Dear design office,

We supply schools with a construction kit of grooved blocks. For next year's robotics course we need a tabletop forklift robot kit, running on two mecanum wheels, with its own pallet. Pupils build it by hand without tools, program it, and take it apart again. We expect to sell 10,000 kits a year.

On a level table it should carry a 50 g box with a 70 x 45 mm base. It must raise the pallet by at least 50 mm, do a full lift within 3 s, and drive at 0.25 m/s or more, all on fresh cells. The load must stay up when the motors are off. A normal stop with the load raised must not tip the robot, and one button must stop everything.

Our course has a gateway 190 mm wide. The shelf bay allows 260 mm of length and 230 mm of height, with the forks at any level and the pallet put away. With cells and pallet it should weigh under 850 g.

It must fit the blocks that schools own: a 15 mm grid, and grooves with a 4 mm round bore, its centre 2.1 mm below the face, and a 3 mm mouth. Axles are 4 mm, plug pins 2.5 mm, and the supply is 9 V from AA cells, which pupils change themselves. The controller will also run our other models, so it needs eight inputs, four motor outputs, USB, Bluetooth, and two six-pole sensor ports for ribbon sockets to IEC 60603-13.

Our maker is a plastics moulder with a small hand-assembly line. Toolroom time is short, so one mould should serve several places wherever it can.

Regards,
Course materials purchasing

**Design reasoning**

**What has to be balanced**

The payload is 50 g plus a pallet that I put at 28 g: 0.078 kg, or 0.77 N. It hangs about 95 mm ahead of the wheels, so balance decides the layout before strength does.

Six AA cells give 9 V and, with their box, weigh about 185 g. I put them side by side behind the axle, centred at 57.5 mm. That gives 0.185 x 57.5 = 10.6 kg mm against the payload's 0.078 x 95 = 7.4. Cells over the axle would shorten the robot, but the carriage and mast also pull forward, and it would fall on its forks. The controller stands above the cells on a 30 degree slope, where its sockets can be reached. Laid flat behind them, its 90 mm would break the 260 mm limit.

With the load up, I estimate the centre of mass at 10 mm behind the axle and 75 mm high. The tail then lifts at 9.81 x 10/75 = 1.3 m/s². The controller must therefore ramp the speed over 0.4 s, which is 0.29/0.4 = 0.73 m/s².

**Two mecanum wheels need a third that holds**

Two mecanum wheels fix only two of the three motions on a table. A swivelling castor would leave the tail free to swing. I use a plain 16 mm wheel, 75 mm behind the axle, which cannot swivel. The robot then turns about a point on the tail wheel's axle line, with the nose swinging wide. It cannot drive sideways.

Each wheel is 60 mm across, with eight rollers at about 37 degrees. A one-piece hub would need slides between its flanges to form the facing cups. Two like halves close over the rollers' ball ends and are welded at their pegs, so one mould fills four places. The rollers are acetal cores with a soft tread moulded on.

**Drives**

A motor laid across the chassis would have its shaft parallel to the axle. Spur pairs of 3.2 to 1 would then need four stages to pass 60 to 1. Lengthwise, a worm does 12 to 1 at once. The train is worm, 12-tooth pinion, 20/10 cluster and 32-tooth axle gear: 20 x 32/10 = 64 to 1.

The bought can motor gives 1.6 mN m at 6,000 rpm. With a worm efficiency of 0.28 and 0.9 for each spur mesh, the wheel gets 1.6 x 64 x 0.28 x 0.81 = 23 mN m, or 1.5 N from both wheels. Accelerating 0.73 kg, the estimated 680 g and the box, takes 0.53 N, and rolling resistance at 5% takes 0.36 N. Speed is 6,000/64 = 94 rpm, or 0.29 m/s.

The harder case is a pupil pushing the robot while the worms are locked. A wheel carries about 3.1 N; with a friction of 0.8 along the slanted roller, 0.8 x 3.1 x 0.6 x 30 = 45 N mm reaches the axle gear. That is 5.6 N on teeth 3 mm wide, about 19 MPa in the small cluster wheel. The 4 mm stainless axle overhangs its bearing by 30.5 mm. The roller's side force adds 0.8 x 3.1 x 0.8 x 30 = 60 N mm to the weight's moment: (3.1 x 30.5 + 60) x 32/(π x 4³) = 25 MPa.

**Lift**

A cord hoist cannot push the forks down. A screw needs end bearings and a separate guide. A rack on the mast is its own guide: lips on the lift gearbox wrap its edges, and the motor rides on the carriage. This reuses the drives' motor, worm, pinion and cluster. A 31/10 gear and a 12-tooth idler follow, and the carriage climbs 0.38 mm per motor turn, or 38 mm/s.

Available force is 4.8 N. Carriage and payload weigh 1.45 N, and friction from the overhang brings the need to about 2 N. The worm's lead angle is 4.8 degrees and its friction angle about 12, so it holds the load without a brake.

The mast leans back 7.5 degrees. Tan 7.5° is 0.13 g, more than the 0.075 g of a normal stop, so the pallet is not thrown forward. The forks are 2 mm ABS plates. If the lift stalls on one fork tip, 5.1 N at 45 mm bends the plate by 5.1 x 45/(15 x 2²/6) = 23 MPa.

The bottom stop is a foot on the rack, and the top stop is the mast cap. Both are sized for 16 N, since the rotor is still spinning when they are hit. A push button at the bottom gives the reference. At the top, the controller sees the stall in the current.

**Moulds, and what goes through them**

At 10,000 kits, even a piece used once justifies a mould, and the undercut grooves suit moulding. Blocks, gearboxes and hubs are PA6, which is tough. The rack, the connector strips and the nose foot are acetal, which slides well. The cell box, the studded plates and the controller's shells are ABS. Gears alternate between acetal and PA6, so that like never runs on like. Grooves are drawn along their length, and thick places are cored.

Long tongues slide with 0.1 mm of play and grip only at short pads. One 60 mm plate serves as fork and pallet side, and one narrow block as carriage piece and pallet foot. Only the wheel gearboxes need separate left and right moulds.

Worms and most sockets are turned from brass, gear pins are headed and hardened steel, and cell contacts are stamped. Motors, microswitch, keys, port headers, fuse, LED, screws and cells are bought.

**Leads, building and service**

Each load has one twin lead with 2.5 mm plugs. The lift's lead arches over the mast with slack for the stroke; the wheel and lamp leads pass through clips on the controller's side. The bridges are to limit each motor to 0.32 A, so three take 0.96 A, and the lamp 0.015 A. That leaves 0.125 A of the fuse's 1.1 A for the controller, whose converter can draw 0.5 x 3.3/9 = 0.18 A or more. The fuse may then trip, so this robot too needs the larger one described below. The fourth output feeds a small lamp.

The works closes motors, gearboxes, wheels, controller and cell box. Pupils join the drives to the middle beam, slide the foot under its nose, add the cell box and controller, stack the mast, slide the carriage and rack down it, and fit the cap behind the two steel pins in the rack's top. The works has pressed those in. Wheels follow, clamped by hand with wing nuts, then the leads. Only the plugs at the wheel motors go in earlier, before the cell box covers them, and those at the cell box before the controller does. Cells slide out at the rear behind a thumb-latched hatch. The fuse is sealed in, but resets itself.

**Check against the brief**

- Box: met. The pallet has 82 x 53 mm between its cross struts.
- Lift of 50 mm: met. The stroke of 69.5 mm is 69 mm upright; the tilt leaves about 60 mm at the pallet's near edge.
- Lift time: met on fresh cells, 69.5/38 = 1.8 s of the 3 s allowed.
- Speed: met on fresh cells, 0.29 m/s against 0.25. It falls as they drain. This takes 9 V at the motors at their rated load, where only 1 W/0.3 A = 3.3 V of it goes into speed and the rest is lost in the motor. The bridges must therefore be chosen to keep the loss on the way under 3.3 x 0.04/0.29 = 0.46 V.
- Holding the load: met by the worm; to be tested under vibration.
- Normal stop: met by estimate with the ramp, 0.73 against 1.3 m/s²; to be tested. The ramp isn't in the model yet: it must go into the controller's firmware, and work whatever a pupil programs.
- One button: missed so far. It is to cut all drives through the power latch, which still has to be designed. That the robot then stays upright is met by estimate; to be tested. The worms lock the wheels at once, and with the load raised this would tip the robot at 1.3 m/s². A smooth fixed foot under the nose, 1 mm off the table and 35 mm ahead of the axle, catches it. Leaning on the foot brings the centre of mass 75/35 = 2 mm forward. Going over then takes 9.81 x 43/75 = 5.6 m/s², and locked wheels brake at 0.8 x 0.6 x 9.81 = 4.7 at most, the foot at less. Nor can its speed carry it over: that is worth 0.29²/(2 x 9.81) = 0.004 m of rise, and it needs 0.011 m.
- Width: met, 170 mm of 190 over the hubs. Length: met, about 230 mm of 260 with forks down. Height: met, about 200 mm of 230 with the lift's lead at the top.
- Mass: met by estimate, 680 g; a fuller sum of the pieces gives about 740 g, against 850 g.
- Blocks, axles, plugs, AA cells, sensor ports, and sockets for inputs and outputs: met. The grid is 15 mm, the grooves have a 4 mm bore 2.1 mm down and a 3 mm mouth, axles are 4 mm and plug pins 2.5 mm. The box takes cells of 14.5 x 50.5 mm, and the controller has two 2 x 3 headers, eight input sockets and four output pairs.
- USB and Bluetooth: missed so far. The board has a USB-C socket behind its window and a Bluetooth module at its edge, and both fit under the lid. The processor, the motor bridges, the converter and the power latch still have to be designed and placed on the board, and their fit checked.
- Limits of the inputs and outputs: the eighth input has no return socket of its own, and uses a minus socket. In another model, four motors at full load would take 1.2 A, more than the fuse is sure to hold, so that need is missed. It needs one that holds 4 x 0.32 = 1.28 A and the controller's own draw, room for it in the lid, and supply wires that stand the higher current at which it trips. The model below has neither this fuse nor the board's missing circuits, and both hold up its release.
- Building without tools: to be tested. A grip pad takes about 12 N to slide. With one in each grid square the rack would have eight, and the last push could reach 96 N, which is much for a pupil. It has two, at 2 x 12 = 24 N, still above the stops' 16 N. The 30 mm connectors between beam and motors have two pads on each side, up to 4 x 12 = 48 N; if pupils can't push that, they must get one a side. The two steel pins in its top would also be a stiff push for bare fingers, so they go in at the works, and the cap slides in behind them with 0.25 mm to spare.
- Taking apart by hand: to be tested in two places, the pegs under the cell box and the pallet's rivets. Square barbs would have to be pinched at their tips, and fingers can hardly do that, so the barbs have backs that slope at 32 degrees. A leg bent in by 0.35 mm presses with an estimated 5 to 10 N, and the slope and friction turn this into about as much pull: 10 to 20 N for the two legs of a peg or rivet. Lifted at one end, the cell box leaves its pegs two at a time, at 40 N or less. The rivets' heads stand at most 0.9 mm proud, too little to grip, so a finger must first push them up by their tips, which stand out 2.1 mm below. The test must show that this is a firm pull or push and no more.
- Shared moulds: met, except for the gearboxes.

Weak spots remain. Wheel moves are timed, since nothing counts turns. The fork pads pass only about 1 mm under the pallet. A stall on one fork tip pulls a stud with 5.1 x 75/7.5 = 51 N, and that press fit must be tested.

design.py (build123d, millimetres) builds the pieces and their assembly, and ends with product, the parts list, where each made piece names the folder of its shop programs. Its other words: bodies: what moves as one, the first standing still; joins: how the copies of a body hold; joints: a tree, each at 0 in the pose drawn; stops: copies that meet at the end of a range; couples: gears, screws, belts and cables; followers: pushed along until they touch; rolls: how it runs on the floor; springs: their two ends; cables: drawn only; order: each copy with the way it comes from, and how far; show: about six seconds of the product at work; along: threaded on before the wire is fixed; carries: the load of its use; yearly: how many are made in a year; spec: the ratings, loads, sizes and flows of such a product; drives: what moves each axis; tools: tool points with their payload. Part 1 of 4:

FILE: design.py
"""Tabletop forklift from a grooved-block construction kit: two mecanum wheels, a rack lift and a pallet.

x is the robot's left, y points rearward, z up. The origin lies on the floor under the middle of the axle line.
"""
from functools import cache
from math import acos, atan2, ceil, cos, degrees, hypot, pi, radians, sin, sqrt, tan

from build123d import *


# ---- The block system
GRID, HALF = 15, 7.5
BORE, MOUTH, SINK = 4, 3, 2.1  # a groove: its round bore, its mouth, and the bore's centre under the face
DEEP, SHALLOW = 4.1, 3.2  # a full groove, and a flat-bottomed one that takes studs only
STUD_HIGH, STUD_NECK, STRIP_HIGH = 3, 2.8, 3.7
DOUBLE_STUD_HIGH = SHALLOW - 0.6  # the gate on its end clears the floor of a shallow groove
SHANK_D, SHANK_LONG = 3, 7  # the stud's shank in its block
SLIT, SLIT_DEEP = 0.8, 1.7
GRIP, TIGHT = 0.08, 0.03  # interference of plastic push fits, and of small pins and sockets in plastic
PLAY = 0.2  # clearance of moulded running fits
TONGUE_PLAY, TONGUE_PAD, TONGUE_RAMP = 0.1, 2, 1  # a long tongue slides with play, and grips at short pads with ramps
EDGE, LEAD_IN = 0.3, 0.2
DRAFT, LAND, SEAT = 0.6, 7.5, 2.8  # the gearboxes' walls are parallel for LAND, grooves in ABS for SEAT, and drafted beyond
SHUT_OFF = 4  # degrees that an edge leans where the mould's halves shut on each other
BARB, BARB_BACK, BARB_SLIT = 0.4, 0.8, 1.2  # split pegs: the barb, the length of its sloping back, and the slit
THIN, NARROW, PLATE, FACING = 5, 7.5, 2, 2.5  # thicknesses of thin blocks, narrow blocks, long and short plates

# ---- Chassis
AXLE_Z = 30
DECK = AXLE_Z + HALF
NOSE = -37.5
SIDE_X = 30
DRIVE_X, DRIVE_Y = 22.5, 22.5  # the worm end of each drive motor
RAIL_LONG, RAIL_Y = 60, -22.5
BRACKET_FLOOR, BRACKET_BACK, BRACKET_SIDE = 4.2, 4.2, 2.5
BEARER_WIDE, BEARER_HIGH, BEARER_Y = 75, 9, (45, 70.5)
FOOT_PEG_D, FOOT_PEG_GRIP, FOOT_PEG_X = 4, 4.2, 30  # split pegs that snap into the cell box
POST_Y = 5
CASTOR_Y, CASTOR_D, CASTOR_WIDE = 75, 16, 5  # the tail wheel does not swivel: it gives the side hold that two mecanum wheels lack
CASTOR_RIM_D, CASTOR_RIB, TYRE_WIDE = 12, (13.4, 1.6), 4
CASTOR_PIN_D, CASTOR_PIN_LONG, CASTOR_HEAD = 3, 9.5, (5, 0.9)
NOSE_FOOT_GAP, NOSE_FOOT_THICK, NOSE_FOOT_HALF, NOSE_FOOT_R = 1, 3, 6.5, 1.5  # the flat of its sole ends 35 ahead of the axle

# ---- Wheels
WHEEL_X, WHEEL_R, ROLLERS = 68, 30, 8
FLANGE_R, FLANGE_IN, FLANGE_OUT = 28, 15, 17
DISH_R, DRUM_R, WEB, FLARE = 14, 16, 1.5, 5
WEB_WINDOW, WEB_WINDOW_R = (1.2, 3.5), 13.2
SLOT_ROOT, SLOT_WIDE, NOTCH_ROOT, NOTCH_WIDE = 17.5, 1.8, 24.6, 6.6
BALL_D, BALL_R, BALL_Z = 5.6, 25.3, 13  # the rollers' ball ends: size, circle, and half their distance along the axle
CUP_D, CUP_Z, CUP_LEAD = 8.4, 11.8, 0.5
HUB_PEGS, HUB_PEG_D, HUB_PEG_R, HUB_PEG_TURN = 4, 2.4, 9.5, 180 / ROLLERS  # wherever the pegs fit, the cups are in line
ROLLER_R = BALL_R * cos(pi / ROLLERS)
ROLLER_CHORD = BALL_R * sin(pi / ROLLERS)
ROLLER_HALF = hypot(BALL_Z, ROLLER_CHORD)
TREAD_HALF, TREAD_LIP = 11.6, 0.6
NECK_D, CORE_D, DISC_D, DISC_THICK = 2.8, 3.6, 8.4, 1.4
AXLE_D, AXLE_FROM, AXLE_TO, AXLE_CHAMFER = 4, 10, 83.5, 0.5
AXLE_END_D = 3.4  # the step behind it stops the gear
HUB_KEY = 9  # across the flats of the collet's square
COLLET_THREAD, COLLET_PITCH, COLLET_FLANGE = 8, 1, (24, 2)
COLLET_RELIEF = (3, 0.5)  # width and depth of a ring in the flange, over the hub's pegs and their gate
THREAD_FROM, THREAD_TO, TAP_TO = 3.2, 10.3, 11.6  # cut after moulding
CONE_FROM, CONE_TO, CONE_D, CONE_ANGLE = 13.2, 15, 6.6, 20
JAW_FROM, JAW_GRIP = 8.2, 11  # where the collet's slits begin, and where its jaws begin to grip
NUT_LIFT = 0.4  # the nut stands clear of the hub, so that all its force closes the jaws
NUT_DISC, NUT_BOSS, NUT_TOP, WING = (25, 2), (12.5, 10.5), 16, 2

# ---- Mast and carriage; in the mast's frame y points rearward and z up the mast
MAST_TILT, WEDGE_R, MAST_BLOCKS = 7.5, 41.5, 4
MAST_TOP = 2 * GRID * MAST_BLOCKS
CAP_FRONT, CAP_BACK = -8.8, 11  # the front passes behind the rack's pins
RACK_TIP, RACK_BACK, RACK_HALF, RACK_NECK, RACK_TEETH_HALF = -12.8, -9, 6.5, 4.9, 4.4
RACK_PIN_D, RACK_PIN_LONG, RACK_PIN_IN, RACK_PIN_X, RACK_PIN_Y = 1.5, 12, 4.8, 3.3, -9.8
RACK_FOOT_HALF, RACK_FOOT_FRONT, RACK_FOOT_HIGH = 8, -10.2, 2  # the lift's bottom stop
CARRIAGE_FRONT, CARRIAGE_TOP = -32, 28.5
CARRIAGE_Y = CARRIAGE_FRONT + HALF
FORK_X, FORK_LONG, TIE_THICK = 22.5, 60, 4.5
FORK_Z, HEEL = CARRIAGE_TOP - 2 * GRID, 11.5
PAD_D, PAD_THICK, PAD_BACK = 13.5, 1, 11.5
LIFT_DOWN, LIFT_UP = 38.5, 31
GUIDE_PLAY, GUIDE_TOP, LIP_Z = 0.15, MAST_TOP - LIFT_UP, RACK_FOOT_HIGH + LIFT_DOWN
GEARBOX_HALF, WINDOW = 10, (-30.6, -14.3, 30.5, 57.8)
SWITCH_X, SWITCH_Z, SWITCH_THICK = (-37.5, -HALF), (15.4, 31), 8.5
SWITCH_SOCKET_Z = [sum(SWITCH_Z) / 2 + 5.1 * k for k in (-1, 0, 1)]  # three plugs fit side by side
PLUNGER_X, PLUNGER_TRAVEL, PLUNGER_SPARE = -18.7, 0.8, 0.2  # the spare travel is left at the bottom stop

# ---- Motor; in its frame z runs from the worm end to the socket end, and the raised front faces -y
MOTOR_AT = (-24, 59)  # on the carriage
MOTOR_LONG, MOTOR_CASE, MOTOR_FRONT, MOTOR_FRONT_HALF, MOTOR_FLOOR = 38, 31, -13.5, 10, 1.5
MOTOR_SOCKET, SIDE_MOUTH_Z, MOUTH_D = (6.5, -10.3), -3.5, 2.8
SOCKET_BLOCK, SOCKET_BLOCK_Y, SOCKET_SKIN, LEAD_HOLE_Z = 4.5, (-2.2, 3.3), 0.8, -6  # the brass behind the three mouths
MOTOR_CORE, FRONT_CORES, MOTOR_CORE_D = (11.3, 4.6), [(-7.3, -11), (7.3, -11)], 3.2
MOTOR_GATE_PAD = 4  # one core ends this far short, which leaves a thick wall behind the gate
CAP_ROOM = (9.4, -6.1, 3.1)  # for the wires: half its width, its front and its back
GROOVE_ENTRY = (4.2, 3)  # where studs enter the cap's grooves
CAN_D, CAN_FLATS, CAN_LONG, CAN_Y, CAN_BOSS, SHAFT_D = 15.5, 12, 27, -2.5, 5, 2

# ---- Gears
MODULE, RACK_MODULE, PRESSURE, BACKLASH = 0.5, 0.75, 20, 0.12  # each gear's teeth are thinned by BACKLASH modules
WORM_D, WORM_LONG, WORM_END = 6, 8, -9  # pitch diameter; single start, right hand, lead angle 4.8 degrees
WORM_LEAD, WORM_BORE, SHAFT_KNURL = pi * MODULE, 2, 2.02  # the motor's shaft is knurled under the worm
PINION_TEETH, CLUSTER_TEETH, LIFT_TEETH, IDLER_TEETH, AXLE_TEETH = 12, (20, 10), (31, 10), 12, 32
GEAR_FLOOR, GEAR_LOW, GEAR_MID, GEAR_STEP, GEAR_TOP = -3.8, -1.5, 3.8, 5.6, 8.8  # levels along the pins, from the worm's plane
IDLER_TOP = 3
IDLER_SLOT = (GEAR_LOW - 0.4, IDLER_TOP + 0.6)  # its way through the gearbox's back, wider on the side of its gate
PIN_D, PIN_HEAD, PIN_LONG, IDLER_PIN_LONG, PIN_PLAY = 1.5, (2.8, 0.7), 18, 12, 0.15
PIN_GRIP = 6
BOSS_RIB = 1.2  # between the bosses of the lift's pins
PIN_TIP, IDLER_PIN_TIP = GEAR_TOP + PLAY - PIN_LONG, IDLER_TOP + PLAY - IDLER_PIN_LONG
WORM_REACH = (WORM_D + MODULE * PINION_TEETH) / 2
FIRST_REACH = MODULE * (PINION_TEETH + CLUSTER_TEETH[0]) / 2
RACK_LINE, RACK_PITCH = RACK_TIP + RACK_MODULE, pi * RACK_MODULE
DRIVE_RATIO = CLUSTER_TEETH[0] * AXLE_TEETH / CLUSTER_TEETH[1]
AXLE_HUB = (6.8, 6)  # of the axle's gear: diameter and length
AXLE_STEP = DRIVE_X - GEAR_TOP + AXLE_HUB[1] - AXLE_FROM
DRIVE_CASE = (-10.5, DRIVE_Y, -13.5, 10.5)  # outline about the axle
DRIVE_PEG, DRIVE_PEG_D, COVER_THICK = (-8.3, 8.3), 2, 1.8
COVER_SCREWS = [(-8.1, -10.6), (20.1, 8.2)]
SCREW_PILOT, SCREW_HOLE, SCREW_LONG = 1.7, 2.5, 9.5  # for tapping screws ST2.2

# ---- Plugs and sockets: the kit's standard, with a pin of 2.5
PLUG = (5, 6, 12.5)
CONTACT_D, CONTACT_LONG = 2.5, 5.5
CONTACT_NECK, CONTACT_BULGE, BULGE_Z, CONTACT_SLOT = 2.4, 2.6, (-4.5, -5.2), 1.2  # two leaves that press the socket with 3.5 N each
BARREL_D, BARREL_LONG, CLAMP_Z = 3.5, 8, 5
WIRE_HOLE, WIRE_DEEP, WIRE_Y = 1.2, 6, 0.55  # off centre, which leaves the screw one diameter of thread
SOCKET_D, SOCKET_LONG, SOCKET_DEEP = 3.4, 6.2, 5.7
TAIL_D, TAIL_LONG, TAG_D, TAG_LONG = 1.5, 2.6, 1.2, 0.9  # solder tails for a board and for a wire
TAG_HOLE, LEAD_HOLE, LEAD_DEEP = 2.2, 1, 1.4  # room for a tail with its wire, and a hole that a wire is soldered into
CLAMP_D, CLAMP_PITCH, CLAMP_LONG, CLAMP_DOG = 1.6, 0.35, 3, 0.8  # the set screw that clamps the wire, ISO 4028 M1.6 x 3
CLAMP_DRILLED, CLAMP_TAPPED, CLAMP_TIP = 2.9, 2.35, 0.75  # depths of its blind hole, and where its tip stands on the wire
DRILL_POINT = 0.3  # of a drill's diameter, at 118 degrees
WIRE_D = 1.2

# ---- Controller; in its frame y runs up the slope and z out of its face
CONTROLLER, CONTROLLER_HIGH, SEAM, SLOPE, CORNER_R = 90, 18, 10.5, 30, 2.5
SHELL, SIDE_WALL, GROOVE_TOP = 1.6, 1.2, 9.3
SHELL_ROOT_R = SHELL / 2  # where the walls meet floor and top inside
SLOPE_WEDGE_HIGH, SLOPE_STUD_Y = 13.5, -33.5
BOARD, BOARD_Z, BOARD_THICK = 78, 7, 1.6
BOARD_TOP = BOARD_Z + BOARD_THICK
RIB, RIB_TOP, RIB_Y = 1, 5.5, (SLOPE_STUD_Y + 2, -8, 12, 31)  # under the board
SCREWS = [(x, y) for x in (-21, 21) for y in (-22, 22)]
ROW_Y = [17 - HALF * k for k in range(8)]
INNER_X, OUTER_X, SUPPLY_Y = 29, 36.5, 36.5
SOCKETS = {
    **{f"I{k + 1}": (-OUTER_X, y) for k, y in enumerate(ROW_Y)},
    **{f"I{k + 1} return": (-INNER_X, y) for k, y in enumerate(ROW_Y[:-1])},
    "9V out": (-INNER_X, ROW_Y[-1]),
    **{f"O{2 * k + n + 1}": (x, y) for k, y in enumerate(ROW_Y[:4]) for n, x in enumerate((INNER_X, OUTER_X))},
    "minus 1": (OUTER_X, ROW_Y[-2]), "minus 2": (OUTER_X, ROW_Y[-1]),
    "supply plus": (INNER_X, SUPPLY_Y), "supply minus": (OUTER_X, SUPPLY_Y),
}
BUTTONS, BUTTON_D = [(0, -34), (21, -35)], 4
KEY_BODY, KEY_HIGH, KEY_STEM, KEY_TRAVEL = (6, 3.5), 7, 3.5, 0.25  # tactile switch 6 x 6 x 7
BUTTON_PROUD, BUTTON_FREE = 0.7, 0.4  # over the lid, and its flange's room under the lid
BUTTON_SHOULDER = CONTROLLER_HIGH - SHELL - BUTTON_FREE - BOARD_TOP - KEY_HIGH
PORT_Y, PORT_WIDE, PORT_Z, PORT_X, PORT_PITCH = 27, 12.9, (7.85, 14.45), 32.6, 2.54  # for six-way ribbon sockets to IEC 60603-13
PORT_KEY_WIDE, PORT_KEY_Z = 4.1, 6.7  # the slot for their polarising key
LID_HOLE, LID_HOLE_LEAD = 4.1, 0.5  # round each socket
USB_X, USB_WIDE, USB_Z, USB_TAB = 11, 13, (6.8, 13.6), 42.4  # room for a USB-C plug
USB_SOCKET, RADIO, RADIO_AT = (8.9, 7.3, 3.2), (13.2, 16.6, 2.4), (-8, 30.5)  # width, length and height of each; the radio's aerial lies at the board's edge
PORT_FLARE = 0.3  # each side of a port's window widens by this toward the seam, where the mould's halves shut
VENT_Y, VENT_X = [22.3 + 3 * k for k in range(4)], 39.5
CLIP_Y, CLIP_Z, CLIP_WIDE = (HALF, -22.5), 7, 7.4
LAMP_X, LAMP_STUD_Z, LAMP_BASE, LAMP_CAP, LAMP_RIM = 37.5, 7.2, 7.5, 12, 12.6
LAMP_CORNER_R, LAMP_ROOT_R = 0.8, SIDE_WALL / 2  # inside the cap: between its walls, and under its top
PRISMS, PRISM, PRISM_PITCH, PRISM_HIGH = 4, 2.4, 3, 0.4
LAMP_BOARD, LAMP_BOARD_THICK, LAMP_SOCKET = 10, 1, (5, 3.9)

# ---- Cell box, for six IEC LR6 (AA) cells of 14.5 x 50.5 at most
BOX, BOX_Y, BOX_HIGH, LID_HIGH, BOX_WALL = (91, 60), 57.5, 22.8, 3.5, 1.5
BOX_FLOOR, BOX_GROOVE = (5.4, 6.7), 8.6
BOX_CORNER_R, BOX_ROOT_R = 0.9, 0.7  # inside corners: between the walls under the floor, and where walls meet the floor
CELL_D, CELL_LONG, CELL_PITCH = 14.3, 50.3, 14.5
CELL_X, CELL_Z = [CELL_PITCH * (k - 2.5) for k in range(6)], BOX_FLOOR[1] + CELL_D / 2
CELL_ROOM_TOP, LANE_RIB = 21.5, (1.6, 3.5)  # the lid's ribs come down to this level, and the floor's part the cells
CELL_SPRING_D, CELL_SPRING_WIRE, CELL_SPRING_FREE, CELL_SPRING_LONG = 6.5, 0.5, 8.3, 3.5  # 4.7 N, and 3.6 N on the shortest cell of 49.2
CONTACT_THICK, CONTACT_HIGH, CONTACT_TAG = 0.3, 8, (3.2, 3.4)
CONTACT_FRONT = -26.6  # the faces of the front contacts
CONTACT_REAR = CONTACT_FRONT + CELL_LONG + CELL_SPRING_LONG
POST_WEB, POST_LIP = 1.4, (2.9, 0.8)  # the posts that hold the front contacts; the shortest plus pip of IEC 60086-2 reaches past their lips
FINGER, FINGER_X = (1.1, 2), (CELL_PITCH, CELL_X[-1] - 4)
STAKE_D, STAKE_HOLE, STAKE_HEAD = 1.6, 1.7, (2.6, 0.45)  # the pegs that hold the rear contacts
HATCH_GAP, HATCH_SWING, HATCH_TABS = 0.1, 35, [(8.5, 13.5), (37.5, 42)]
LATCH_WIDE, LATCH_THICK, LATCH_Y, LATCH_SLIT = 10, 1.8, (14, 34), 1.2  # a thumb frees it with 8 N
LATCH_BARB, LATCH_BARB_WIDE = 0.8, 6
LID_SOCKETS, LID_COLLAR, CUP_R, CUP_FOOT = [(41.5, -10.5), (41.5, 7)], 1.8, 2.9, 19.4
DUCT_X, DUCT_Y, DUCT_WIDE = 2 * CELL_PITCH, (-23.5, 15), 1.2
DOME_AT, DOME, DOME_HIGH, DOME_BLEND = (27, 22), (20, 12), 6, 1.5
FUSE_D, FUSE_THICK, FUSE_PITCH, FUSE_LEAD, FUSE_X, FUSE_RIB_X = 7.9, 3, 5.1, 0.5, DOME_AT[0] - 3, DOME_AT[0] + 4

# ---- Pallet
PALLET_Y, STRUT_WIDE, STRUT_THICK, STRUT_HOLE = -157, 8, 3, 4.1
LONG_STRUT, CROSS_STRUT, CROSS_X, FOOT_X = 120, 45, 45, 55.75
EYE_D, EYE_DEEP, END_EYE_DEEP, LUG_THICK = 6.2, 0.5, 1.2, 2
PALLET_Z = STRIP_HIGH + GRID
RIVET_GRIP = (2 * STRUT_THICK - EYE_DEEP, 2 * STRUT_THICK + LUG_THICK - END_EYE_DEEP)

X, Y, Z = Vector(1, 0, 0), Vector(0, 1, 0), Vector(0, 0, 1)
UP = (Align.CENTER, Align.CENTER, Align.MIN)
DOWN = (Align.CENTER, Align.CENTER, Align.MAX)
SLOPE_OF_DRAFT = tan(radians(DRAFT))


def polar(radius, angle, about=(0, 0)):
    return about[0] + radius * cos(radians(angle)), about[1] + radius * sin(radians(angle))


def bearing(a, b):
    return degrees(atan2(b[1] - a[1], b[0] - a[0]))


def linked(a, reach_a, b, reach_b, side):
    """The shaft that lies reach_a from a and reach_b from b."""
    apart = hypot(b[0] - a[0], b[1] - a[1])
    return polar(reach_a, bearing(a, b) + side * degrees(acos((reach_a**2 + apart**2 - reach_b**2) / (2 * reach_a * apart))), a)


# Shafts of the lift gearbox, as (y, z) in the mast's frame
LIFT_WORM_Y = MOTOR_AT[0] + CAN_Y
LIFT_PINION = (LIFT_WORM_Y + WORM_REACH, MOTOR_AT[1] - 5)
LIFT_CLUSTER = polar(FIRST_REACH, 233, LIFT_PINION)
LIFT_GEAR = polar(MODULE * (CLUSTER_TEETH[1] + LIFT_TEETH[0]) / 2, 285.5, LIFT_CLUSTER)
IDLER_Y = RACK_LINE - RACK_MODULE * IDLER_TEETH / 2
LIFT_IDLER = (IDLER_Y, LIFT_GEAR[1] + sqrt((RACK_MODULE * (LIFT_TEETH[1] + IDLER_TEETH) / 2) ** 2 - (IDLER_Y - LIFT_GEAR[0]) ** 2))
# Shafts of a wheel's gearbox, as (y, z) from the axle
DRIVE_PINION = (DRIVE_Y - 6.5, CAN_Y - WORM_REACH)
DRIVE_CLUSTER = linked((0, 0), MODULE * (AXLE_TEETH + CLUSTER_TEETH[1]) / 2, DRIVE_PINION, FIRST_REACH, -1)


# ---------------------------------------------------------------- features that the pieces share
def on(point, normal, along):
    """A place on a face, for a groove or stud: y along the normal, z along the groove."""
    return Plane(origin=point, x_dir=Vector(normal).cross(along), z_dir=along).location


def facing(point, z_dir, x_dir):
    return Plane(origin=point, x_dir=x_dir, z_dir=z_dir).location


class Span(BaseSketchObject):
    """A rectangle by its edges."""

    def __init__(self, x0, x1, y0, y1, mode=Mode.ADD):
        super().__init__(Face.make_rect(abs(x1 - x0), abs(y1 - y0)).moved(Pos((x0 + x1) / 2, (y0 + y1) / 2)), mode=mode)


class Outline(BaseSketchObject):
    """A polygon by its corners, in either order."""

    def __init__(self, *corners, mode=Mode.ADD):
        turn = sum(a[0] * b[1] - a[1] * b[0] for a, b in zip(corners, corners[1:] + corners[:1]))
        super().__init__(Face(Wire.make_polygon(corners if turn > 0 else corners[::-1])), mode=mode)


class Cuboid(BasePartObject):
    """A box by its faces."""

    def __init__(self, x0, x1, y0, y1, z0, z1, mode=Mode.ADD):
        super().__init__(Solid.make_box(abs(x1 - x0), abs(y1 - y0), abs(z1 - z0), Plane((min(x0, x1), min(y0, y1), min(z0, z1)))), mode=mode)


def extrude_drafted(builder, start, end, mode=Mode.ADD, land=0):
    """Extrudes the last sketch from start to end: parallel for land to each side of it, drafted beyond."""
    sketches = list(zip(builder.pending_faces, builder.pending_face_planes))
    builder.pending_faces, builder.pending_face_planes = [], []
    solids = []
    for face, plane in sketches:
        low, high, way = max(start, -land), min(end, land), plane.z_dir
        parts = [Solid.extrude(face.moved(Pos(way * low)), way * (high - low))] if land else []
        for level, beyond in ((low, start - low), (high, end - high)):
            if abs(beyond) > 1e-6:
                part = Solid.extrude(face.moved(Pos(way * level)), way * beyond)
                walls = [f for f in part.faces() if abs(f.normal_at().dot(way)) < 0.5]
                neutral = Plane(plane.origin + way * level, z_dir=way * beyond)
                parts.append(part.draft(walls, neutral, DRAFT if mode == Mode.ADD else -DRAFT))
        solids.append(parts[0].fuse(*parts[1:]) if parts[1:] else parts[0])
    add(solids, mode=mode)


@cache
def keyhole(start, end, radius, neck, depth, slope):
    """The section of grooves and tongues, toward -y from the face y = 0, from z = start to end."""
    levels = sorted({start, end, *(z for z in (-SEAT, SEAT) if start < z < end and slope)})
    ease = {z: max(abs(z) - SEAT, 0) * slope for z in levels}
    with BuildPart() as shape:
        with BuildSketch(Plane.XZ.offset(SINK)):
            Outline((0, start), *[(radius + ease[z], z) for z in levels], (0, end))
        revolve(axis=Axis((0, -SINK, 0), Z))
        with BuildSketch(Plane.XZ):
            Outline(*[(neck / 2 + ease[z], z) for z in levels], *[(-neck / 2 - ease[z], z) for z in levels[::-1]])
        extrude(amount=SINK)
        if depth < DEEP:
            with BuildSketch(Plane.YZ):
                Outline((1, start), *[(-depth - ease[z], z) for z in levels], (1, end))
            extrude(amount=BORE, both=True, mode=Mode.INTERSECT)
    return shape.part


class Post(BasePartObject):
    """A drafted round boss or core pin; radius holds at its free end, which points up if high is positive."""

    def __init__(self, radius, high, mode=Mode.ADD):
        super().__init__(Solid.make_cone(radius + abs(high) * SLOPE_OF_DRAFT, radius, abs(high), Plane((0, 0, 0), z_dir=Z * high)), mode=mode)


class Drilled(BasePartObject):
    """A blind hole that ends in the drill's point."""

    def __init__(self, diameter, depth):
        shank = Solid.make_cylinder(diameter / 2, depth, Plane((0, 0, 0), z_dir=-Z))
        super().__init__(shank.fuse(Solid.make_cone(diameter / 2, 0, DRILL_POINT * diameter, Plane((0, 0, -depth), z_dir=-Z))), mode=Mode.SUBTRACT)


class Groove(BasePartObject):
    """An undercut groove that takes studs, tongues and 4 mm axles."""

    def __init__(self, start=-HALF, end=HALF, depth=DEEP, drafted=False):
        super().__init__(keyhole(start, end, BORE / 2, MOUTH, depth, SLOPE_OF_DRAFT * drafted), mode=Mode.SUBTRACT)


@cache
def padded_rib(start, end, high, pads):
    """A tongue, toward -y, with its pads evenly spread; a pad takes about 12 N to slide."""
    slide, grip = (BORE - TONGUE_PLAY) / 2, (BORE + GRIP) / 2
    pad = [(slide, -TONGUE_PAD / 2 - TONGUE_RAMP), (grip, -TONGUE_PAD / 2), (grip, TONGUE_PAD / 2), (slide, TONGUE_PAD / 2 + TONGUE_RAMP)]
    with BuildPart() as rib:
        with BuildSketch(Plane.XZ.offset(SINK)):
            Outline((0, start), (slide - EDGE, start), (slide, start + TONGUE_RAMP),
                    *[(radius, start + (end - start) * (k + 0.5) / pads + z) for k in range(pads) for radius, z in pad],
                    (slide, end - TONGUE_RAMP), (slide - EDGE, end), (0, end))
        revolve(axis=Axis((0, -SINK, 0), Z))
        Cuboid(-STUD_NECK / 2, STUD_NECK / 2, -SINK, 0, start, end)
        Cuboid(-BORE, BORE, -high, 0, start, end, mode=Mode.INTERSECT)
    return rib.part


class Tongue(BasePartObject):
    """A rib that grips in a groove, a short one along its length and a long one at its pads, one in each grid square unless given; with slit, it springs."""

    def __init__(self, start=-HALF, end=HALF, high=STUD_HIGH, slit=False, pads=None):
        rib = padded_rib(start, end, high, pads or ceil((end - start) / GRID)) if end - start > HALF else keyhole(start, end, (BORE + GRIP) / 2, STUD_NECK, high, 0)
        rib = rib.rotate(Axis.Z, 180)
        if slit:
            rib = rib - Solid.make_box(SLIT, high, end - start, Plane((-SLIT / 2, high - SLIT_DEEP, start)))
        super().__init__(rib)


class Stud(BasePartObject):
    """The square stud, which enters a groove either way."""

    def __init__(self, high=STUD_HIGH):
        rib = keyhole(-BORE, BORE, (BORE + GRIP) / 2, STUD_NECK, high, 0).rotate(Axis.Z, 180).solid()
        super().__init__(rib & rib.rotate(Axis.Y, 90))


class Teeth(BaseSketchObject):
    """An involute spur gear with a tooth on +x."""

    def __init__(self, teeth, module=MODULE):
        pitch_r = module * teeth / 2
        base_r, root_r, tip_r = pitch_r * cos(radians(PRESSURE)), pitch_r - 1.25 * module, pitch_r + module
        involute = lambda r: degrees(sqrt((r / base_r) ** 2 - 1) - acos(base_r / r))
        half = lambda r: degrees((pi / 2 - BACKLASH) / teeth) + involute(pitch_r) - involute(r)
        radii = [base_r + (tip_r - base_r) * (k / 4) ** 1.5 for k in range(5)]
        edges = []
        for k in range(teeth):
            middle, step = 360 * k / teeth, 360 / teeth
            rise, fall = ([polar(r, middle + side * half(r)) for r in radii] for side in (-1, 1))
            foot, heel = (polar(root_r, middle + side * half(base_r)) for side in (-1, 1))
            edges += [Edge.make_line(foot, rise[0]), Edge.make_spline([Vector(p) for p in rise]), Edge.make_line(rise[-1], fall[-1]),
                      Edge.make_spline([Vector(p) for p in fall[::-1]]), Edge.make_line(fall[0], heel),
                      Edge.make_line(heel, polar(root_r, middle + step - half(base_r)))]
        super().__init__(Face(Wire(edges)))


# ---------------------------------------------------------------- blocks and plates
def block(length):
    """Four long grooves, a cross groove at z = 0, and the bore for the stud at the top."""
    with BuildPart() as part:
        with BuildSketch() as section:
            Rectangle(GRID, GRID)
            chamfer(section.vertices(), EDGE)
        extrude(amount=length)
        chamfer(part.faces().sort_by(Axis.Z)[0].edges() + part.faces().sort_by(Axis.Z)[-1].edges(), EDGE / 2)
        with Locations(*[on(side * HALF, side, Z) for side in (X, Y, -X, -Y)]):
            Groove(0, length)
        with Locations(on((0, 0, 0), -Z, Y)):
            Groove()
        with Locations((0, 0, length)):
            Cylinder(SHANK_D / 2, SHANK_LONG, align=DOWN, mode=Mode.SUBTRACT)
            Post(SHANK_D / 2 - 0.3, 6 - length, mode=Mode.SUBTRACT)  # core
    return part.part


def make_block_30():
    return block(2 * GRID)


def make_block_15():
    return block(GRID)


def make_stud():
    with BuildPart() as stud:
        Cylinder((SHANK_D + GRIP) / 2, SHANK_LONG, align=DOWN)
        chamfer(stud.edges().sort_by(Axis.Z)[0], 0.4)
        with BuildSketch(Plane.XZ):  # three barbs
            with Locations(*[((SHANK_D + GRIP) / 2, -SHANK_LONG * k / 4) for k in (1, 2, 3)]):
                Outline((0, 0), (-PLAY, -0.6), (PLAY, -0.6), (PLAY, 0))
        revolve(axis=Axis.Z, mode=Mode.SUBTRACT)
        with Locations(on((0, 0, 0), Z, Y)):
            Stud()
    return stud.part


def make_double_stud():
    with BuildPart() as stud:
        with Locations(on((0, 0, 0), Z, Y), on((0, 0, 0), -Z, Y)):
            Stud(DOUBLE_STUD_HIGH)
    return stud.part


def connector(length):
    with BuildPart() as strip:
        with Locations(on((0, 0, 0), Y, Z), on((0, 0, 0), -Y, Z)):
            Tongue(-length / 2, length / 2, STRIP_HIGH, slit=True)
    return strip.part


def make_connector_15():
    return connector(GRID)


def make_connector_30():
    return connector(2 * GRID)


def plate(length, thick):
    """Smooth face toward -z, a stud on every grid square of its back."""
    with BuildPart() as part:
        Box(GRID, length, thick, align=DOWN)
        fillet(part.faces().sort_by(Axis.Z)[0].edges() + part.edges().filter_by(Axis.Z), 0.4)
        with Locations(*[on((0, HALF - length / 2 + GRID * k, 0), Z, Y) for k in range(length // GRID)]):
            Stud()
    return part.part


def make_plate_30():
    return plate(2 * GRID, FACING)


def make_plate_60():
    return plate(FORK_LONG, PLATE)


def make_thin_block():
    with BuildPart() as part:
        Box(GRID, GRID, THIN, align=UP)
        chamfer(part.edges(), EDGE)
        with Locations(on((0, 0, 0), -Z, X)):
            Groove(depth=SHALLOW)
        with Locations(on((0, 0, THIN), Z, X)):
            Stud()
    return part.part


def make_narrow_block():
    with BuildPart() as part:
        Box(NARROW, GRID, GRID)
        chamfer(part.edges(), EDGE)
        with Locations(*[on(side * HALF, side, Y) for side in (Z, -Z)]):
            Groove()
        with Locations(*[on(side * NARROW / 2, side, Y) for side in (X, -X)]):
            Groove(depth=SHALLOW)
    return part.part


def bracket_corner():
    """The open corner, from the bracket's middle to its side wall."""
    with BuildPart() as corner:
        with BuildSketch(Plane.YZ):
            Span(-2 * GRID, HALF - BRACKET_BACK, BRACKET_FLOOR, 2 * GRID)
        extrude(amount=BRACKET_SIDE - HALF, taper=SHUT_OFF)
    return corner.part


def make_corner_bracket():
    with BuildPart() as part:
        Box(GRID, GRID, GRID, align=UP)
        chamfer(part.edges(), EDGE)
        with BuildSketch(Plane.YZ):
            Span(-GRID, HALF - BRACKET_BACK, BRACKET_FLOOR, 2 * GRID)
        extrude(amount=HALF, mode=Mode.SUBTRACT)
        add(bracket_corner(), mode=Mode.SUBTRACT)
        with Locations(on((0, 0, 0), -Z, X), on((0, HALF, HALF + 1), Y, X)):
            Groove(depth=SHALLOW)
    return part.part


def make_tongue_rail():
    """A long tongue on top, and a short one beneath its first grid square."""
    with BuildPart() as rail:
        Cuboid(-HALF, HALF, 0, RAIL_LONG, 0, THIN)
        chamfer(rail.edges(), EDGE)
        with Locations(on((0, 0, THIN), Z, Y)):
            Tongue(GRID, RAIL_LONG, STRIP_HIGH, slit=True)
        with Locations(on((0, 0, 0), -Z, Y)):
            Tongue(0, GRID)
        with BuildSketch():
            with Locations(*[(0, GRID * (k + 1.5)) for k in range(3)]):
                RectangleRounded(11, 13, 1)
        extrude(amount=THIN - PLATE, taper=1, mode=Mode.SUBTRACT)  # core
    return rail.part


def split_peg(hole, grip, root):
    """Points toward -z and snaps through a hole that is grip long; its slit begins root from its foot.

    The barbs' backs slope, so that they let go at a firm pull.
    """
    shank, ledge = (hole - 0.1) / 2, 0.1 - grip
    crown = ledge - BARB_BACK
    with BuildPart() as barb:
        with BuildSketch(Plane.XZ):
            Outline((0, ledge), (shank - BARB - 0.1, ledge), (shank, crown), (shank - BARB - 0.5, crown - 1.4), (0, crown - 1.4))
        revolve(axis=Axis.Z)
    with BuildPart() as peg:
        Cylinder(shank, -ledge, align=DOWN)
        with Locations((-BARB, 0), (BARB, 0)):  # each barb is the shank's round set outward, so that its corners clear the hole with its crown
            add(barb.part)
        Box(GRID, 2 * shank - 0.6, GRID, align=DOWN, mode=Mode.INTERSECT)
        with Locations((0, 0, -root)):
            Box(BARB_SLIT, GRID, GRID, align=DOWN, mode=Mode.SUBTRACT)
    return peg.part


def make_bearer():
    """Ties both drive motors to the middle beam, and carries the cell box."""
    with BuildPart() as part:
        Box(BEARER_WIDE, GRID, BEARER_HIGH, align=UP)
        chamfer(part.edges(), EDGE)
        with BuildSketch(Plane.XZ):
            with Locations((0, BEARER_HIGH / 2)), GridLocations(12.2, 0, 6, 1):
                RectangleRounded(10.4, BEARER_HIGH - 2 * PLATE, 1)
        extrude(amount=HALF, both=True, mode=Mode.SUBTRACT)
        with Locations(*[on((x, 0, 0), -Z, Y) for x in (-DRIVE_X, 0, DRIVE_X)]):
            Tongue()
        with Locations(*[facing((x, 0, BEARER_HIGH), -Z, X) for x in (-FOOT_PEG_X, FOOT_PEG_X)]):
            add(split_peg(FOOT_PEG_D, FOOT_PEG_GRIP, 0))
    return part.part


# ---------------------------------------------------------------- rigid castor under the tail
def headed_pin(diameter, length, head):
    with BuildPart() as pin:
        Cylinder(diameter / 2, length, align=DOWN)
        chamfer(pin.edges().sort_by(Axis.Z)[0], diameter / 8)
        Cylinder(head[0] / 2, head[1], align=UP)
        chamfer(pin.edges().sort_by(Axis.Z)[-1], head[1] / 3)
    return pin.part


def make_castor_pin():
    return headed_pin(CASTOR_PIN_D, CASTOR_PIN_LONG, CASTOR_HEAD)


def make_castor_fork():
    """Built on the floor under the wheel; its tongue in the middle beam keeps it pointing straight ahead."""
    axle, top = (0, CASTOR_D / 2), AXLE_Z - HALF
    with BuildPart() as fork:
        Cuboid(-HALF, HALF, -HALF, HALF, top - FACING, top)
        chamfer(fork.edges(), EDGE)
        with BuildSketch(Plane.YZ):
            Outline((-6, top - FACING), polar(CASTOR_PIN_D, 180, axle), polar(CASTOR_PIN_D, 0, axle), (6, top - FACING))
            with Locations(axle):
                Circle(CASTOR_PIN_D)
                Circle((CASTOR_PIN_D - TIGHT) / 2, mode=Mode.SUBTRACT)
        extrude(amount=CASTOR_PIN_LONG / 2, both=True)
        with BuildSketch(Plane.XY.offset(top - FACING)):
            Rectangle(CASTOR_WIDE + PLAY, GRID)
        extrude_drafted(fork, FACING - top, 0, Mode.SUBTRACT)
        with Locations(on((0, 0, top), Z, Y)):
            Tongue()
    return fork.part


def make_castor_wheel():
    with BuildPart() as wheel:
        Cylinder(CASTOR_RIM_D / 2, TYRE_WIDE)
        Cylinder(CASTOR_RIB[0] / 2, CASTOR_RIB[1])  # keys the tyre
        Cylinder(CASTOR_PIN_D, CASTOR_WIDE)
        Hole((CASTOR_PIN_D + PLAY) / 2)
    return wheel.part


def make_castor_tyre():
    with BuildPart() as tyre:
        Cylinder(CASTOR_D / 2, TYRE_WIDE)
        fillet(tyre.edges().filter_by(GeomType.CIRCLE), 1.2)
        Cylinder(CASTOR_RIB[0] / 2, CASTOR_RIB[1], mode=Mode.SUBTRACT)
        Hole(CASTOR_RIM_D / 2)
    return tyre.part


def make_nose_foot():
    """Built on the floor under the nose; it hangs just off the table, and catches the robot when its wheels lock."""
    top = AXLE_Z - HALF
    with BuildPart() as foot:
        Cuboid(-HALF, HALF, -HALF, HALF, top - FACING, top)
        chamfer(foot.edges(), EDGE)
        with BuildSketch(Plane.YZ) as blade:
            Span(-NOSE_FOOT_HALF, NOSE_FOOT_HALF, NOSE_FOOT_GAP, top - EDGE)
            fillet(blade.vertices(), NOSE_FOOT_R)
        extrude(amount=NOSE_FOOT_THICK / 2, both=True)
        with Locations(on((0, 0, top), Z, Y)):
            Tongue()
    return foot.part


# ---------------------------------------------------------------- wheels; z points outward along the axle
def trumpet(radius, top, flare):
    """From the web up a drafted wall of that radius, and round a flare to the level top."""
    foot = (radius + 0.25, top - flare)
    return foot, polar(flare, 135, (foot[0] + flare, foot[1])), (foot[0] + flare, top)


def make_hub_half():
    dish, drum = trumpet(DISH_R, FLANGE_OUT, FLARE), trumpet(DRUM_R, FLANGE_IN, FLARE - 2)
    seat_r = (BALL_D + PLAY) / 2
    with BuildPart() as seat:
        with BuildSketch(Plane.XZ):
            with BuildLine():
                Polyline((0, BALL_Z + seat_r), (0, CUP_Z), (seat_r + CUP_LEAD, CUP_Z), (seat_r, CUP_Z + CUP_LEAD), (seat_r, BALL_Z))
                RadiusArc((seat_r, BALL_Z), (0, BALL_Z + seat_r), -seat_r)
            make_face()
        revolve(axis=Axis.Z)
    with BuildPart() as hub:
        with BuildSketch(Plane.XZ):
            with BuildLine():
                Polyline(drum[0], (DRUM_R, 0), (0, 0), (0, WEB), (DISH_R, WEB), dish[0])
                ThreePointArc(*dish)
                Polyline(dish[2], (WHEEL_R, FLANGE_OUT), (WHEEL_R, FLANGE_IN), drum[2])
                ThreePointArc(*drum)
            make_face()
        revolve(axis=Axis.Z)
        with BuildSketch(Plane.XY.offset(FLANGE_IN)):
            with PolarLocations(BALL_R, ROLLERS):
                Circle(CUP_D / 2)
        extrude(amount=CUP_Z - FLANGE_IN)
        with BuildSketch(Plane.XZ):
            Outline((0, 0), (FLANGE_R, 0), (FLANGE_R, FLANGE_OUT - 0.4), (FLANGE_R - 0.5, FLANGE_OUT + 0.1), (0, FLANGE_OUT + 0.1))
        revolve(axis=Axis.Z, mode=Mode.INTERSECT)
        with PolarLocations(BALL_R, ROLLERS):
            add(seat.part, mode=Mode.SUBTRACT)
        with BuildSketch(Plane.XY.offset(FLANGE_OUT)):
            with PolarLocations(0, ROLLERS):
                with Locations(((SLOT_ROOT + FLANGE_R) / 2, 0)):
                    SlotOverall(FLANGE_R - SLOT_ROOT, SLOT_WIDE)
                Outline((NOTCH_ROOT, -SLOT_WIDE / 2), (FLANGE_R, -NOTCH_WIDE / 2), (FLANGE_R + 1, 0), (FLANGE_R, NOTCH_WIDE / 2), (NOTCH_ROOT, SLOT_WIDE / 2))
        extrude(amount=CUP_Z - FLANGE_OUT - 0.2, mode=Mode.SUBTRACT)
        with BuildSketch():
            Rectangle(HUB_KEY - GRIP, HUB_KEY - GRIP)
            with PolarLocations(HUB_PEG_R, HUB_PEGS, -HUB_PEG_TURN):
                Circle(HUB_PEG_D / 2)
            with PolarLocations(WEB_WINDOW_R, ROLLERS):
                Rectangle(*WEB_WINDOW)
        extrude(amount=WEB, mode=Mode.SUBTRACT)
        with PolarLocations(HUB_PEG_R, HUB_PEGS, -HUB_PEG_TURN):
            Cone(HUB_PEG_D / 2 + LEAD_IN, HUB_PEG_D / 2, LEAD_IN, align=UP, mode=Mode.SUBTRACT)
        with PolarLocations(HUB_PEG_R, HUB_PEGS, HUB_PEG_TURN):
            Cylinder((HUB_PEG_D + GRIP) / 2, WEB - 0.1, align=DOWN)
        chamfer(hub.edges().group_by(Axis.Z)[0], EDGE)
    return hub.part


def make_roller_core():
    end = TREAD_HALF - TREAD_LIP
    with BuildPart() as core:
        Cylinder(NECK_D / 2, 2 * ROLLER_HALF)
        Cylinder(CORE_D / 2, 2 * end)
        with Locations(*[(0, 0, (end - DISC_THICK / 2) * k / 3) for k in (-3, -1, 1, 3)]):
            Cylinder(DISC_D / 2, DISC_THICK)  # the inner two key the tread
        with Locations((0, 0, -ROLLER_HALF), (0, 0, ROLLER_HALF)):
            Sphere(BALL_D / 2)
    return core.part


def make_roller_tread():
    """A barrel whose outline, seen along the axle, is the wheel's circle."""
    slant, turn = atan2(ROLLER_CHORD, BALL_Z), radians(15)
    high = WHEEL_R - ROLLER_R / cos(turn)
    along = ROLLER_R * tan(turn) / sin(slant) + high * sin(turn) * sin(slant)
    crown = WHEEL_R - ROLLER_R
    end_r = crown - (crown - high * hypot(cos(turn), sin(turn) * cos(slant))) * (TREAD_HALF / along) ** 2
    with BuildPart() as tread:
        with BuildSketch(Plane.XZ):
            with BuildLine():
                ThreePointArc((end_r, -TREAD_HALF), (crown, 0), (end_r, TREAD_HALF))
                Polyline((end_r, TREAD_HALF), (0, TREAD_HALF), (0, -TREAD_HALF), (end_r, -TREAD_HALF))
            make_face()
        revolve(axis=Axis.Z)
        add(make_roller_core(), mode=Mode.SUBTRACT)
        with Locations((0, 0, TREAD_HALF), (0, 0, -TREAD_HALF)):
            Cylinder(DISC_D / 2, 2 * TREAD_LIP, mode=Mode.SUBTRACT)
    return tread.part


def on_cone(z):
    return CONE_D / 2 - (z - CONE_FROM) * tan(radians(CONE_ANGLE)), z


def make_collet():
    """Its square turns the hub; the wing nut's cone closes its four jaws on the axle's knurl."""
    back = -WEB - COLLET_FLANGE[1]
    with BuildPart() as collet:
        with BuildSketch(Plane.XZ):
            Outline((AXLE_D / 2 + 0.2, back), (COLLET_FLANGE[0] / 2, back), (COLLET_FLANGE[0] / 2, -WEB), (COLLET_THREAD / 2, -WEB),
                    (COLLET_THREAD / 2, THREAD_TO - 0.7), (CONE_D / 2, THREAD_TO), on_cone(CONE_FROM), on_cone(CONE_TO), ((AXLE_D - GRIP) / 2, CONE_TO),
                    ((AXLE_D - GRIP) / 2, JAW_GRIP), (AXLE_D / 2 + 0.08, JAW_FROM))
        revolve(axis=Axis.Z)
        with BuildSketch(Plane.XY.offset(-WEB)):
            RectangleRounded(HUB_KEY, HUB_KEY, 1)
            Circle(COLLET_THREAD / 2 - 1, mode=Mode.SUBTRACT)
        extrude(amount=2 * WEB - PLAY)
        with BuildSketch(Plane.XY.offset(-WEB)):
            Circle(HUB_PEG_R + COLLET_RELIEF[0] / 2)
            Circle(HUB_PEG_R - COLLET_RELIEF[0] / 2, mode=Mode.SUBTRACT)
        extrude(amount=-COLLET_RELIEF[1], mode=Mode.SUBTRACT)
        with BuildSketch(Plane.XY.offset(JAW_FROM)):
            Rectangle(HUB_KEY, SLIT)
            Rectangle(SLIT, HUB_KEY)
        extrude(amount=CONE_TO - JAW_FROM, mode=Mode.SUBTRACT)
    return collet.part


def make_wing_nut():
    disc_r, foot, disc_top = NUT_DISC[0] / 2, WEB + NUT_LIFT, WEB + NUT_DISC[1]
    major, minor = COLLET_THREAD / 2, (COLLET_THREAD - COLLET_PITCH) / 2
    with BuildPart() as nut:
        with BuildSketch(Plane.XY.offset(disc_top)):
            Rectangle(NUT_DISC[0] - 0.4, WING + 0.2)
        extrude_drafted(nut, 0, NUT_TOP - 0.8 - disc_top)
        fillet(nut.edges().group_by(Axis.Z)[-1].filter_by(Axis.Y), 2)
        with BuildSketch(Plane.XZ):
            Outline((0, foot), (disc_r, foot), (disc_r, disc_top), (NUT_BOSS[0] / 2, disc_top), (NUT_BOSS[1] / 2, NUT_TOP - 0.5), (NUT_BOSS[1] / 2 - 0.5, NUT_TOP), (0, NUT_TOP))
        revolve(axis=Axis.Z)
        with BuildSketch(Plane.XZ):
            Outline((0, WEB), (major + PLAY, WEB), (major + PLAY, THREAD_FROM), (major, THREAD_FROM), (major, TAP_TO), (minor, TAP_TO), (minor, CONE_FROM),
                    on_cone(CONE_FROM + PLAY), on_cone(CONE_TO), (CONE_D / 2 - PLAY, NUT_TOP), (0, NUT_TOP))
        revolve(axis=Axis.Z, mode=Mode.SUBTRACT)
    return nut.part


def make_axle():
    with BuildPart() as axle:
        Cylinder(AXLE_END_D / 2, AXLE_STEP, align=UP)  # knurled under its gear
        with Locations((0, 0, AXLE_STEP)):
            Cylinder(AXLE_D / 2, AXLE_TO - AXLE_FROM - AXLE_STEP, align=UP)  # knurled under the collet's jaws
        ends = axle.edges().filter_by(GeomType.CIRCLE).sort_by(Axis.Z)
        chamfer([ends[0], ends[-1]], AXLE_CHAMFER)
    return axle.part


# ---------------------------------------------------------------- motor
MOTOR_GROOVES = [(on(X * GRID, X, Z), DEEP), (on(-X * GRID, -X, Z), DEEP), (on(Y * HALF, Y, Z), SHALLOW), (on(Y * MOTOR_FRONT, -Y, Z), SHALLOW)]


def motor_grooves(length):
    for place, depth in MOTOR_GROOVES:
        with Locations(place):
            Groove(0, length, depth)


def motor_section():
    with BuildSketch() as section:
        Rectangle(2 * GRID, GRID)
        Span(-MOTOR_FRONT_HALF, MOTOR_FRONT_HALF, MOTOR_FRONT, 0)
        chamfer(section.vertices(), 0.5)
    return section.sketch


def corners(x, y):
    return [(a * x, b * y) for a in (-1, 1) for b in (-1, 1)]


def make_motor_case():
    section = motor_section()
    with BuildPart() as case:
        extrude(section, MOTOR_CASE)
        motor_grooves(MOTOR_CASE)
        with BuildSketch(Plane((0, CAN_Y, MOTOR_FLOOR))):  # the can's pocket
            Circle(CAN_D / 2 + 0.05)
            Rectangle(CAN_D + 1, CAN_FLATS + 0.1, mode=Mode.INTERSECT)
        extrude_drafted(case, 0, MOTOR_CASE - MOTOR_FLOOR, Mode.SUBTRACT, LAND)
        with Locations((0, CAN_Y, 0)):
            Cylinder(CAN_BOSS / 2 + 0.05, MOTOR_FLOOR, align=UP, mode=Mode.SUBTRACT)
        with Locations(*[(x, y, MOTOR_CASE) for x, y in corners(*MOTOR_CORE)]):  # cores, which take the cap's pegs
            Cylinder(MOTOR_CORE_D / 2, 4, align=DOWN, mode=Mode.SUBTRACT)
        with Locations(*[(x, y, MOTOR_CASE) for x, y in corners(*MOTOR_CORE) + FRONT_CORES]):
            Post(MOTOR_CORE_D / 2 - 0.32, 2 - MOTOR_CASE, mode=Mode.SUBTRACT)
        with Locations((-MOTOR_CORE[0], MOTOR_CORE[1])):
            Cylinder(MOTOR_CORE_D / 2, MOTOR_GATE_PAD, align=UP)
    return case.part


def make_motor_cap():
    high, (socket_x, socket_y), section = MOTOR_LONG - MOTOR_CASE, MOTOR_SOCKET, motor_section()
    with BuildPart() as cap:
        extrude(section, high)
        chamfer(cap.faces().sort_by(Axis.Z)[-1].edges(), EDGE)
        motor_grooves(high)
        with Locations(*[place for place, _ in MOTOR_GROOVES]):
            Cuboid(-GROOVE_ENTRY[0] / 2, GROOVE_ENTRY[0] / 2, -SINK, 0, high - GROOVE_ENTRY[1], high, mode=Mode.SUBTRACT)
        with BuildSketch():  # room for the terminals and the loops of their wires
            Span(-CAP_ROOM[0], CAP_ROOM[0], *CAP_ROOM[1:])
            Span(-3, 3, MOTOR_FRONT + SHALLOW + 1.1, 0)
        extrude(amount=high - SHELL, mode=Mode.SUBTRACT)
        for x in (-socket_x, socket_x):
            half, mouths = (SOCKET_BLOCK - TIGHT) / 2, (x, socket_y, high + SIDE_MOUTH_Z)
            Cuboid(x - half, x + half, *[socket_y + y for y in SOCKET_BLOCK_Y], 0, high - SOCKET_SKIN, mode=Mode.SUBTRACT)
            Cuboid(x - 1, x + 1, socket_y, 0, 0, PLATE, mode=Mode.SUBTRACT)  # the wire's way
            with Locations(facing(mouths, Z, X), facing(mouths, -Y, X), facing(mouths, X * x, Y)):
                Cylinder(MOUTH_D / 2, THIN, align=UP, mode=Mode.SUBTRACT)
        with Locations(*corners(*MOTOR_CORE)):
            Cylinder((MOTOR_CORE_D + GRIP) / 2, 3.5, align=DOWN)
            with Locations((0, 0, -3.5)):
                Post(0.65, 3.5 + high - PLATE, mode=Mode.SUBTRACT)
        with Locations(*[(x, CAN_Y, high - SHELL) for x in (-6.5, 6.5)]):  # posts that hold the can down
            Cylinder(1, MOTOR_LONG - SHELL - MOTOR_FLOOR - CAN_LONG, align=DOWN)
    return cap.part

def make_can_motor():
    """Flat brushed motor 15.5 x 12 x 27; its front lies on z = 0 and the shaft points to -z."""
    with BuildPart() as can:
        with BuildSketch():
            Circle(CAN_D / 2)
            Rectangle(CAN_D + 1, CAN_FLATS, mode=Mode.INTERSECT)
        extrude(amount=CAN_LONG)
        chamfer(can.faces().sort_by(Axis.Z)[0].edges(), 0.6)
        Cylinder(CAN_BOSS / 2, 1.2, align=DOWN)
        with Locations((0, 0, CAN_LONG)):
            Cylinder(CAN_BOSS / 2, 1, align=UP)
            with Locations((-4, -3), (4, -3)):
                Box(0.4, 1.6, 2.5, align=UP)  # terminals
        with Locations((0, 0, -1.2)):
            Cylinder(SHAFT_D / 2 + 0.02, CAN_LONG + 2.2, align=UP, mode=Mode.SUBTRACT)
    return can.part


def make_motor_shaft():
    """Its rear end lies open in the can's boss, where an anvil backs it while the worm is pressed on flush with its tip."""
    with BuildPart() as shaft:
        with Locations((0, 0, WORM_END - MOTOR_FLOOR)):
            Cylinder(SHAFT_D / 2, CAN_LONG + 1 + MOTOR_FLOOR - WORM_END, align=UP)
            Cylinder(SHAFT_KNURL / 2, WORM_LONG, align=UP)
        chamfer(shaft.edges().sort_by(Axis.Z)[0], 0.2)
    return shaft.part


WORM_TIP_R, WORM_ROOT_R = WORM_D / 2 + MODULE, WORM_D / 2 - 1.25 * MODULE
WORM_GAP = 0.37  # the groove's width at its root, with 0.04 of backlash


def make_worm():
    outside = WORM_TIP_R + 0.1
    flank = WORM_GAP / 2 + (outside - WORM_ROOT_R) * tan(radians(PRESSURE))
    with BuildPart() as turn:
        with BuildSketch(Plane.XZ):
            Outline((WORM_ROOT_R, -WORM_GAP / 2), (outside, -flank), (outside, flank), (WORM_ROOT_R, WORM_GAP / 2))
        with BuildLine():
            Helix(WORM_LEAD, WORM_LEAD, WORM_ROOT_R)
        sweep(is_frenet=True)
    with BuildPart() as worm:
        Cylinder(WORM_TIP_R, WORM_LONG, align=UP, rotation=(0, 0, 90))
        for k in range(-1, 6):
            add(turn.part.moved(Pos(0, 0, k * WORM_LEAD)), mode=Mode.SUBTRACT)
        with Locations((0, 0, WORM_LONG)):
            CounterSinkHole(WORM_BORE / 2, WORM_BORE / 2 + EDGE, counter_sink_angle=90)
    return worm.part


# ---------------------------------------------------------------- gears; z = 0 is the worm's plane
def spur(*steps):
    """Wheels on one bore, each as (teeth, module, from, to)."""
    with BuildPart() as gear:
        for teeth, module, low, high in steps:
            with BuildSketch(Plane.XY.offset(low)):
                Teeth(teeth, module)
                Circle((PIN_D + PIN_PLAY) / 2, mode=Mode.SUBTRACT)
            extrude(amount=high - low)
    return gear.part


def make_worm_pinion():
    return spur((PINION_TEETH, MODULE, GEAR_LOW, GEAR_TOP))


def make_cluster_gear():
    return spur((CLUSTER_TEETH[0], MODULE, GEAR_MID, GEAR_STEP - PLAY), (CLUSTER_TEETH[1], MODULE, GEAR_STEP - PLAY, GEAR_TOP))


def make_lift_gear():
    return spur((LIFT_TEETH[1], RACK_MODULE, GEAR_LOW, GEAR_STEP + PLAY), (LIFT_TEETH[0], MODULE, GEAR_STEP + PLAY, GEAR_TOP))


def make_idler():
    return spur((IDLER_TEETH, RACK_MODULE, GEAR_LOW, IDLER_TOP))


def make_axle_gear():
    with BuildPart() as gear:
        with BuildSketch(Plane.XY.offset(GEAR_STEP + PLAY)):
            Teeth(AXLE_TEETH)
        extrude(amount=GEAR_TOP - GEAR_STEP - PLAY)
        with Locations((0, 0, GEAR_TOP)):
            Cylinder(AXLE_HUB[0] / 2, AXLE_HUB[1], align=DOWN)
        Hole((AXLE_END_D - GRIP) / 2)
    return gear.part


def make_gear_pin():
    return headed_pin(PIN_D, PIN_LONG, PIN_HEAD)


def make_idler_pin():
    return headed_pin(PIN_D, IDLER_PIN_LONG, PIN_HEAD)


def pin_hole(deep):
    """From its floor up: it grips the pin's knurl, and is drafted from there to its lead-in."""
    radius = (PIN_D - TIGHT) / 2
    mouth = radius + (deep - LEAD_IN - PIN_GRIP) * SLOPE_OF_DRAFT
    with BuildPart() as hole:
        with BuildSketch(Plane.XZ):
            Outline((0, 0), (radius, 0), (radius, PIN_GRIP), (mouth, deep - LEAD_IN), (mouth + LEAD_IN, deep), (0, deep))
        revolve(axis=Axis.Z)
    return hole.part


def pin_seats(seats, side):
    """In a gearbox that is open toward side * x: for each (shaft, level of its gear, level of its pin's tip) a boss with a blind hole.

    The pin is pressed to the hole's floor, which leaves the gear its end float.
    """
    for (y, z), level, tip in seats:
        with Locations(facing((side * GEAR_FLOOR, y, z), X * side, Y)):
            Post(1.55, level - PLAY - GEAR_FLOOR)
        with Locations(facing((side * tip, y, z), X * side, Y)):
            add(pin_hole(level - PLAY - tip), mode=Mode.SUBTRACT)
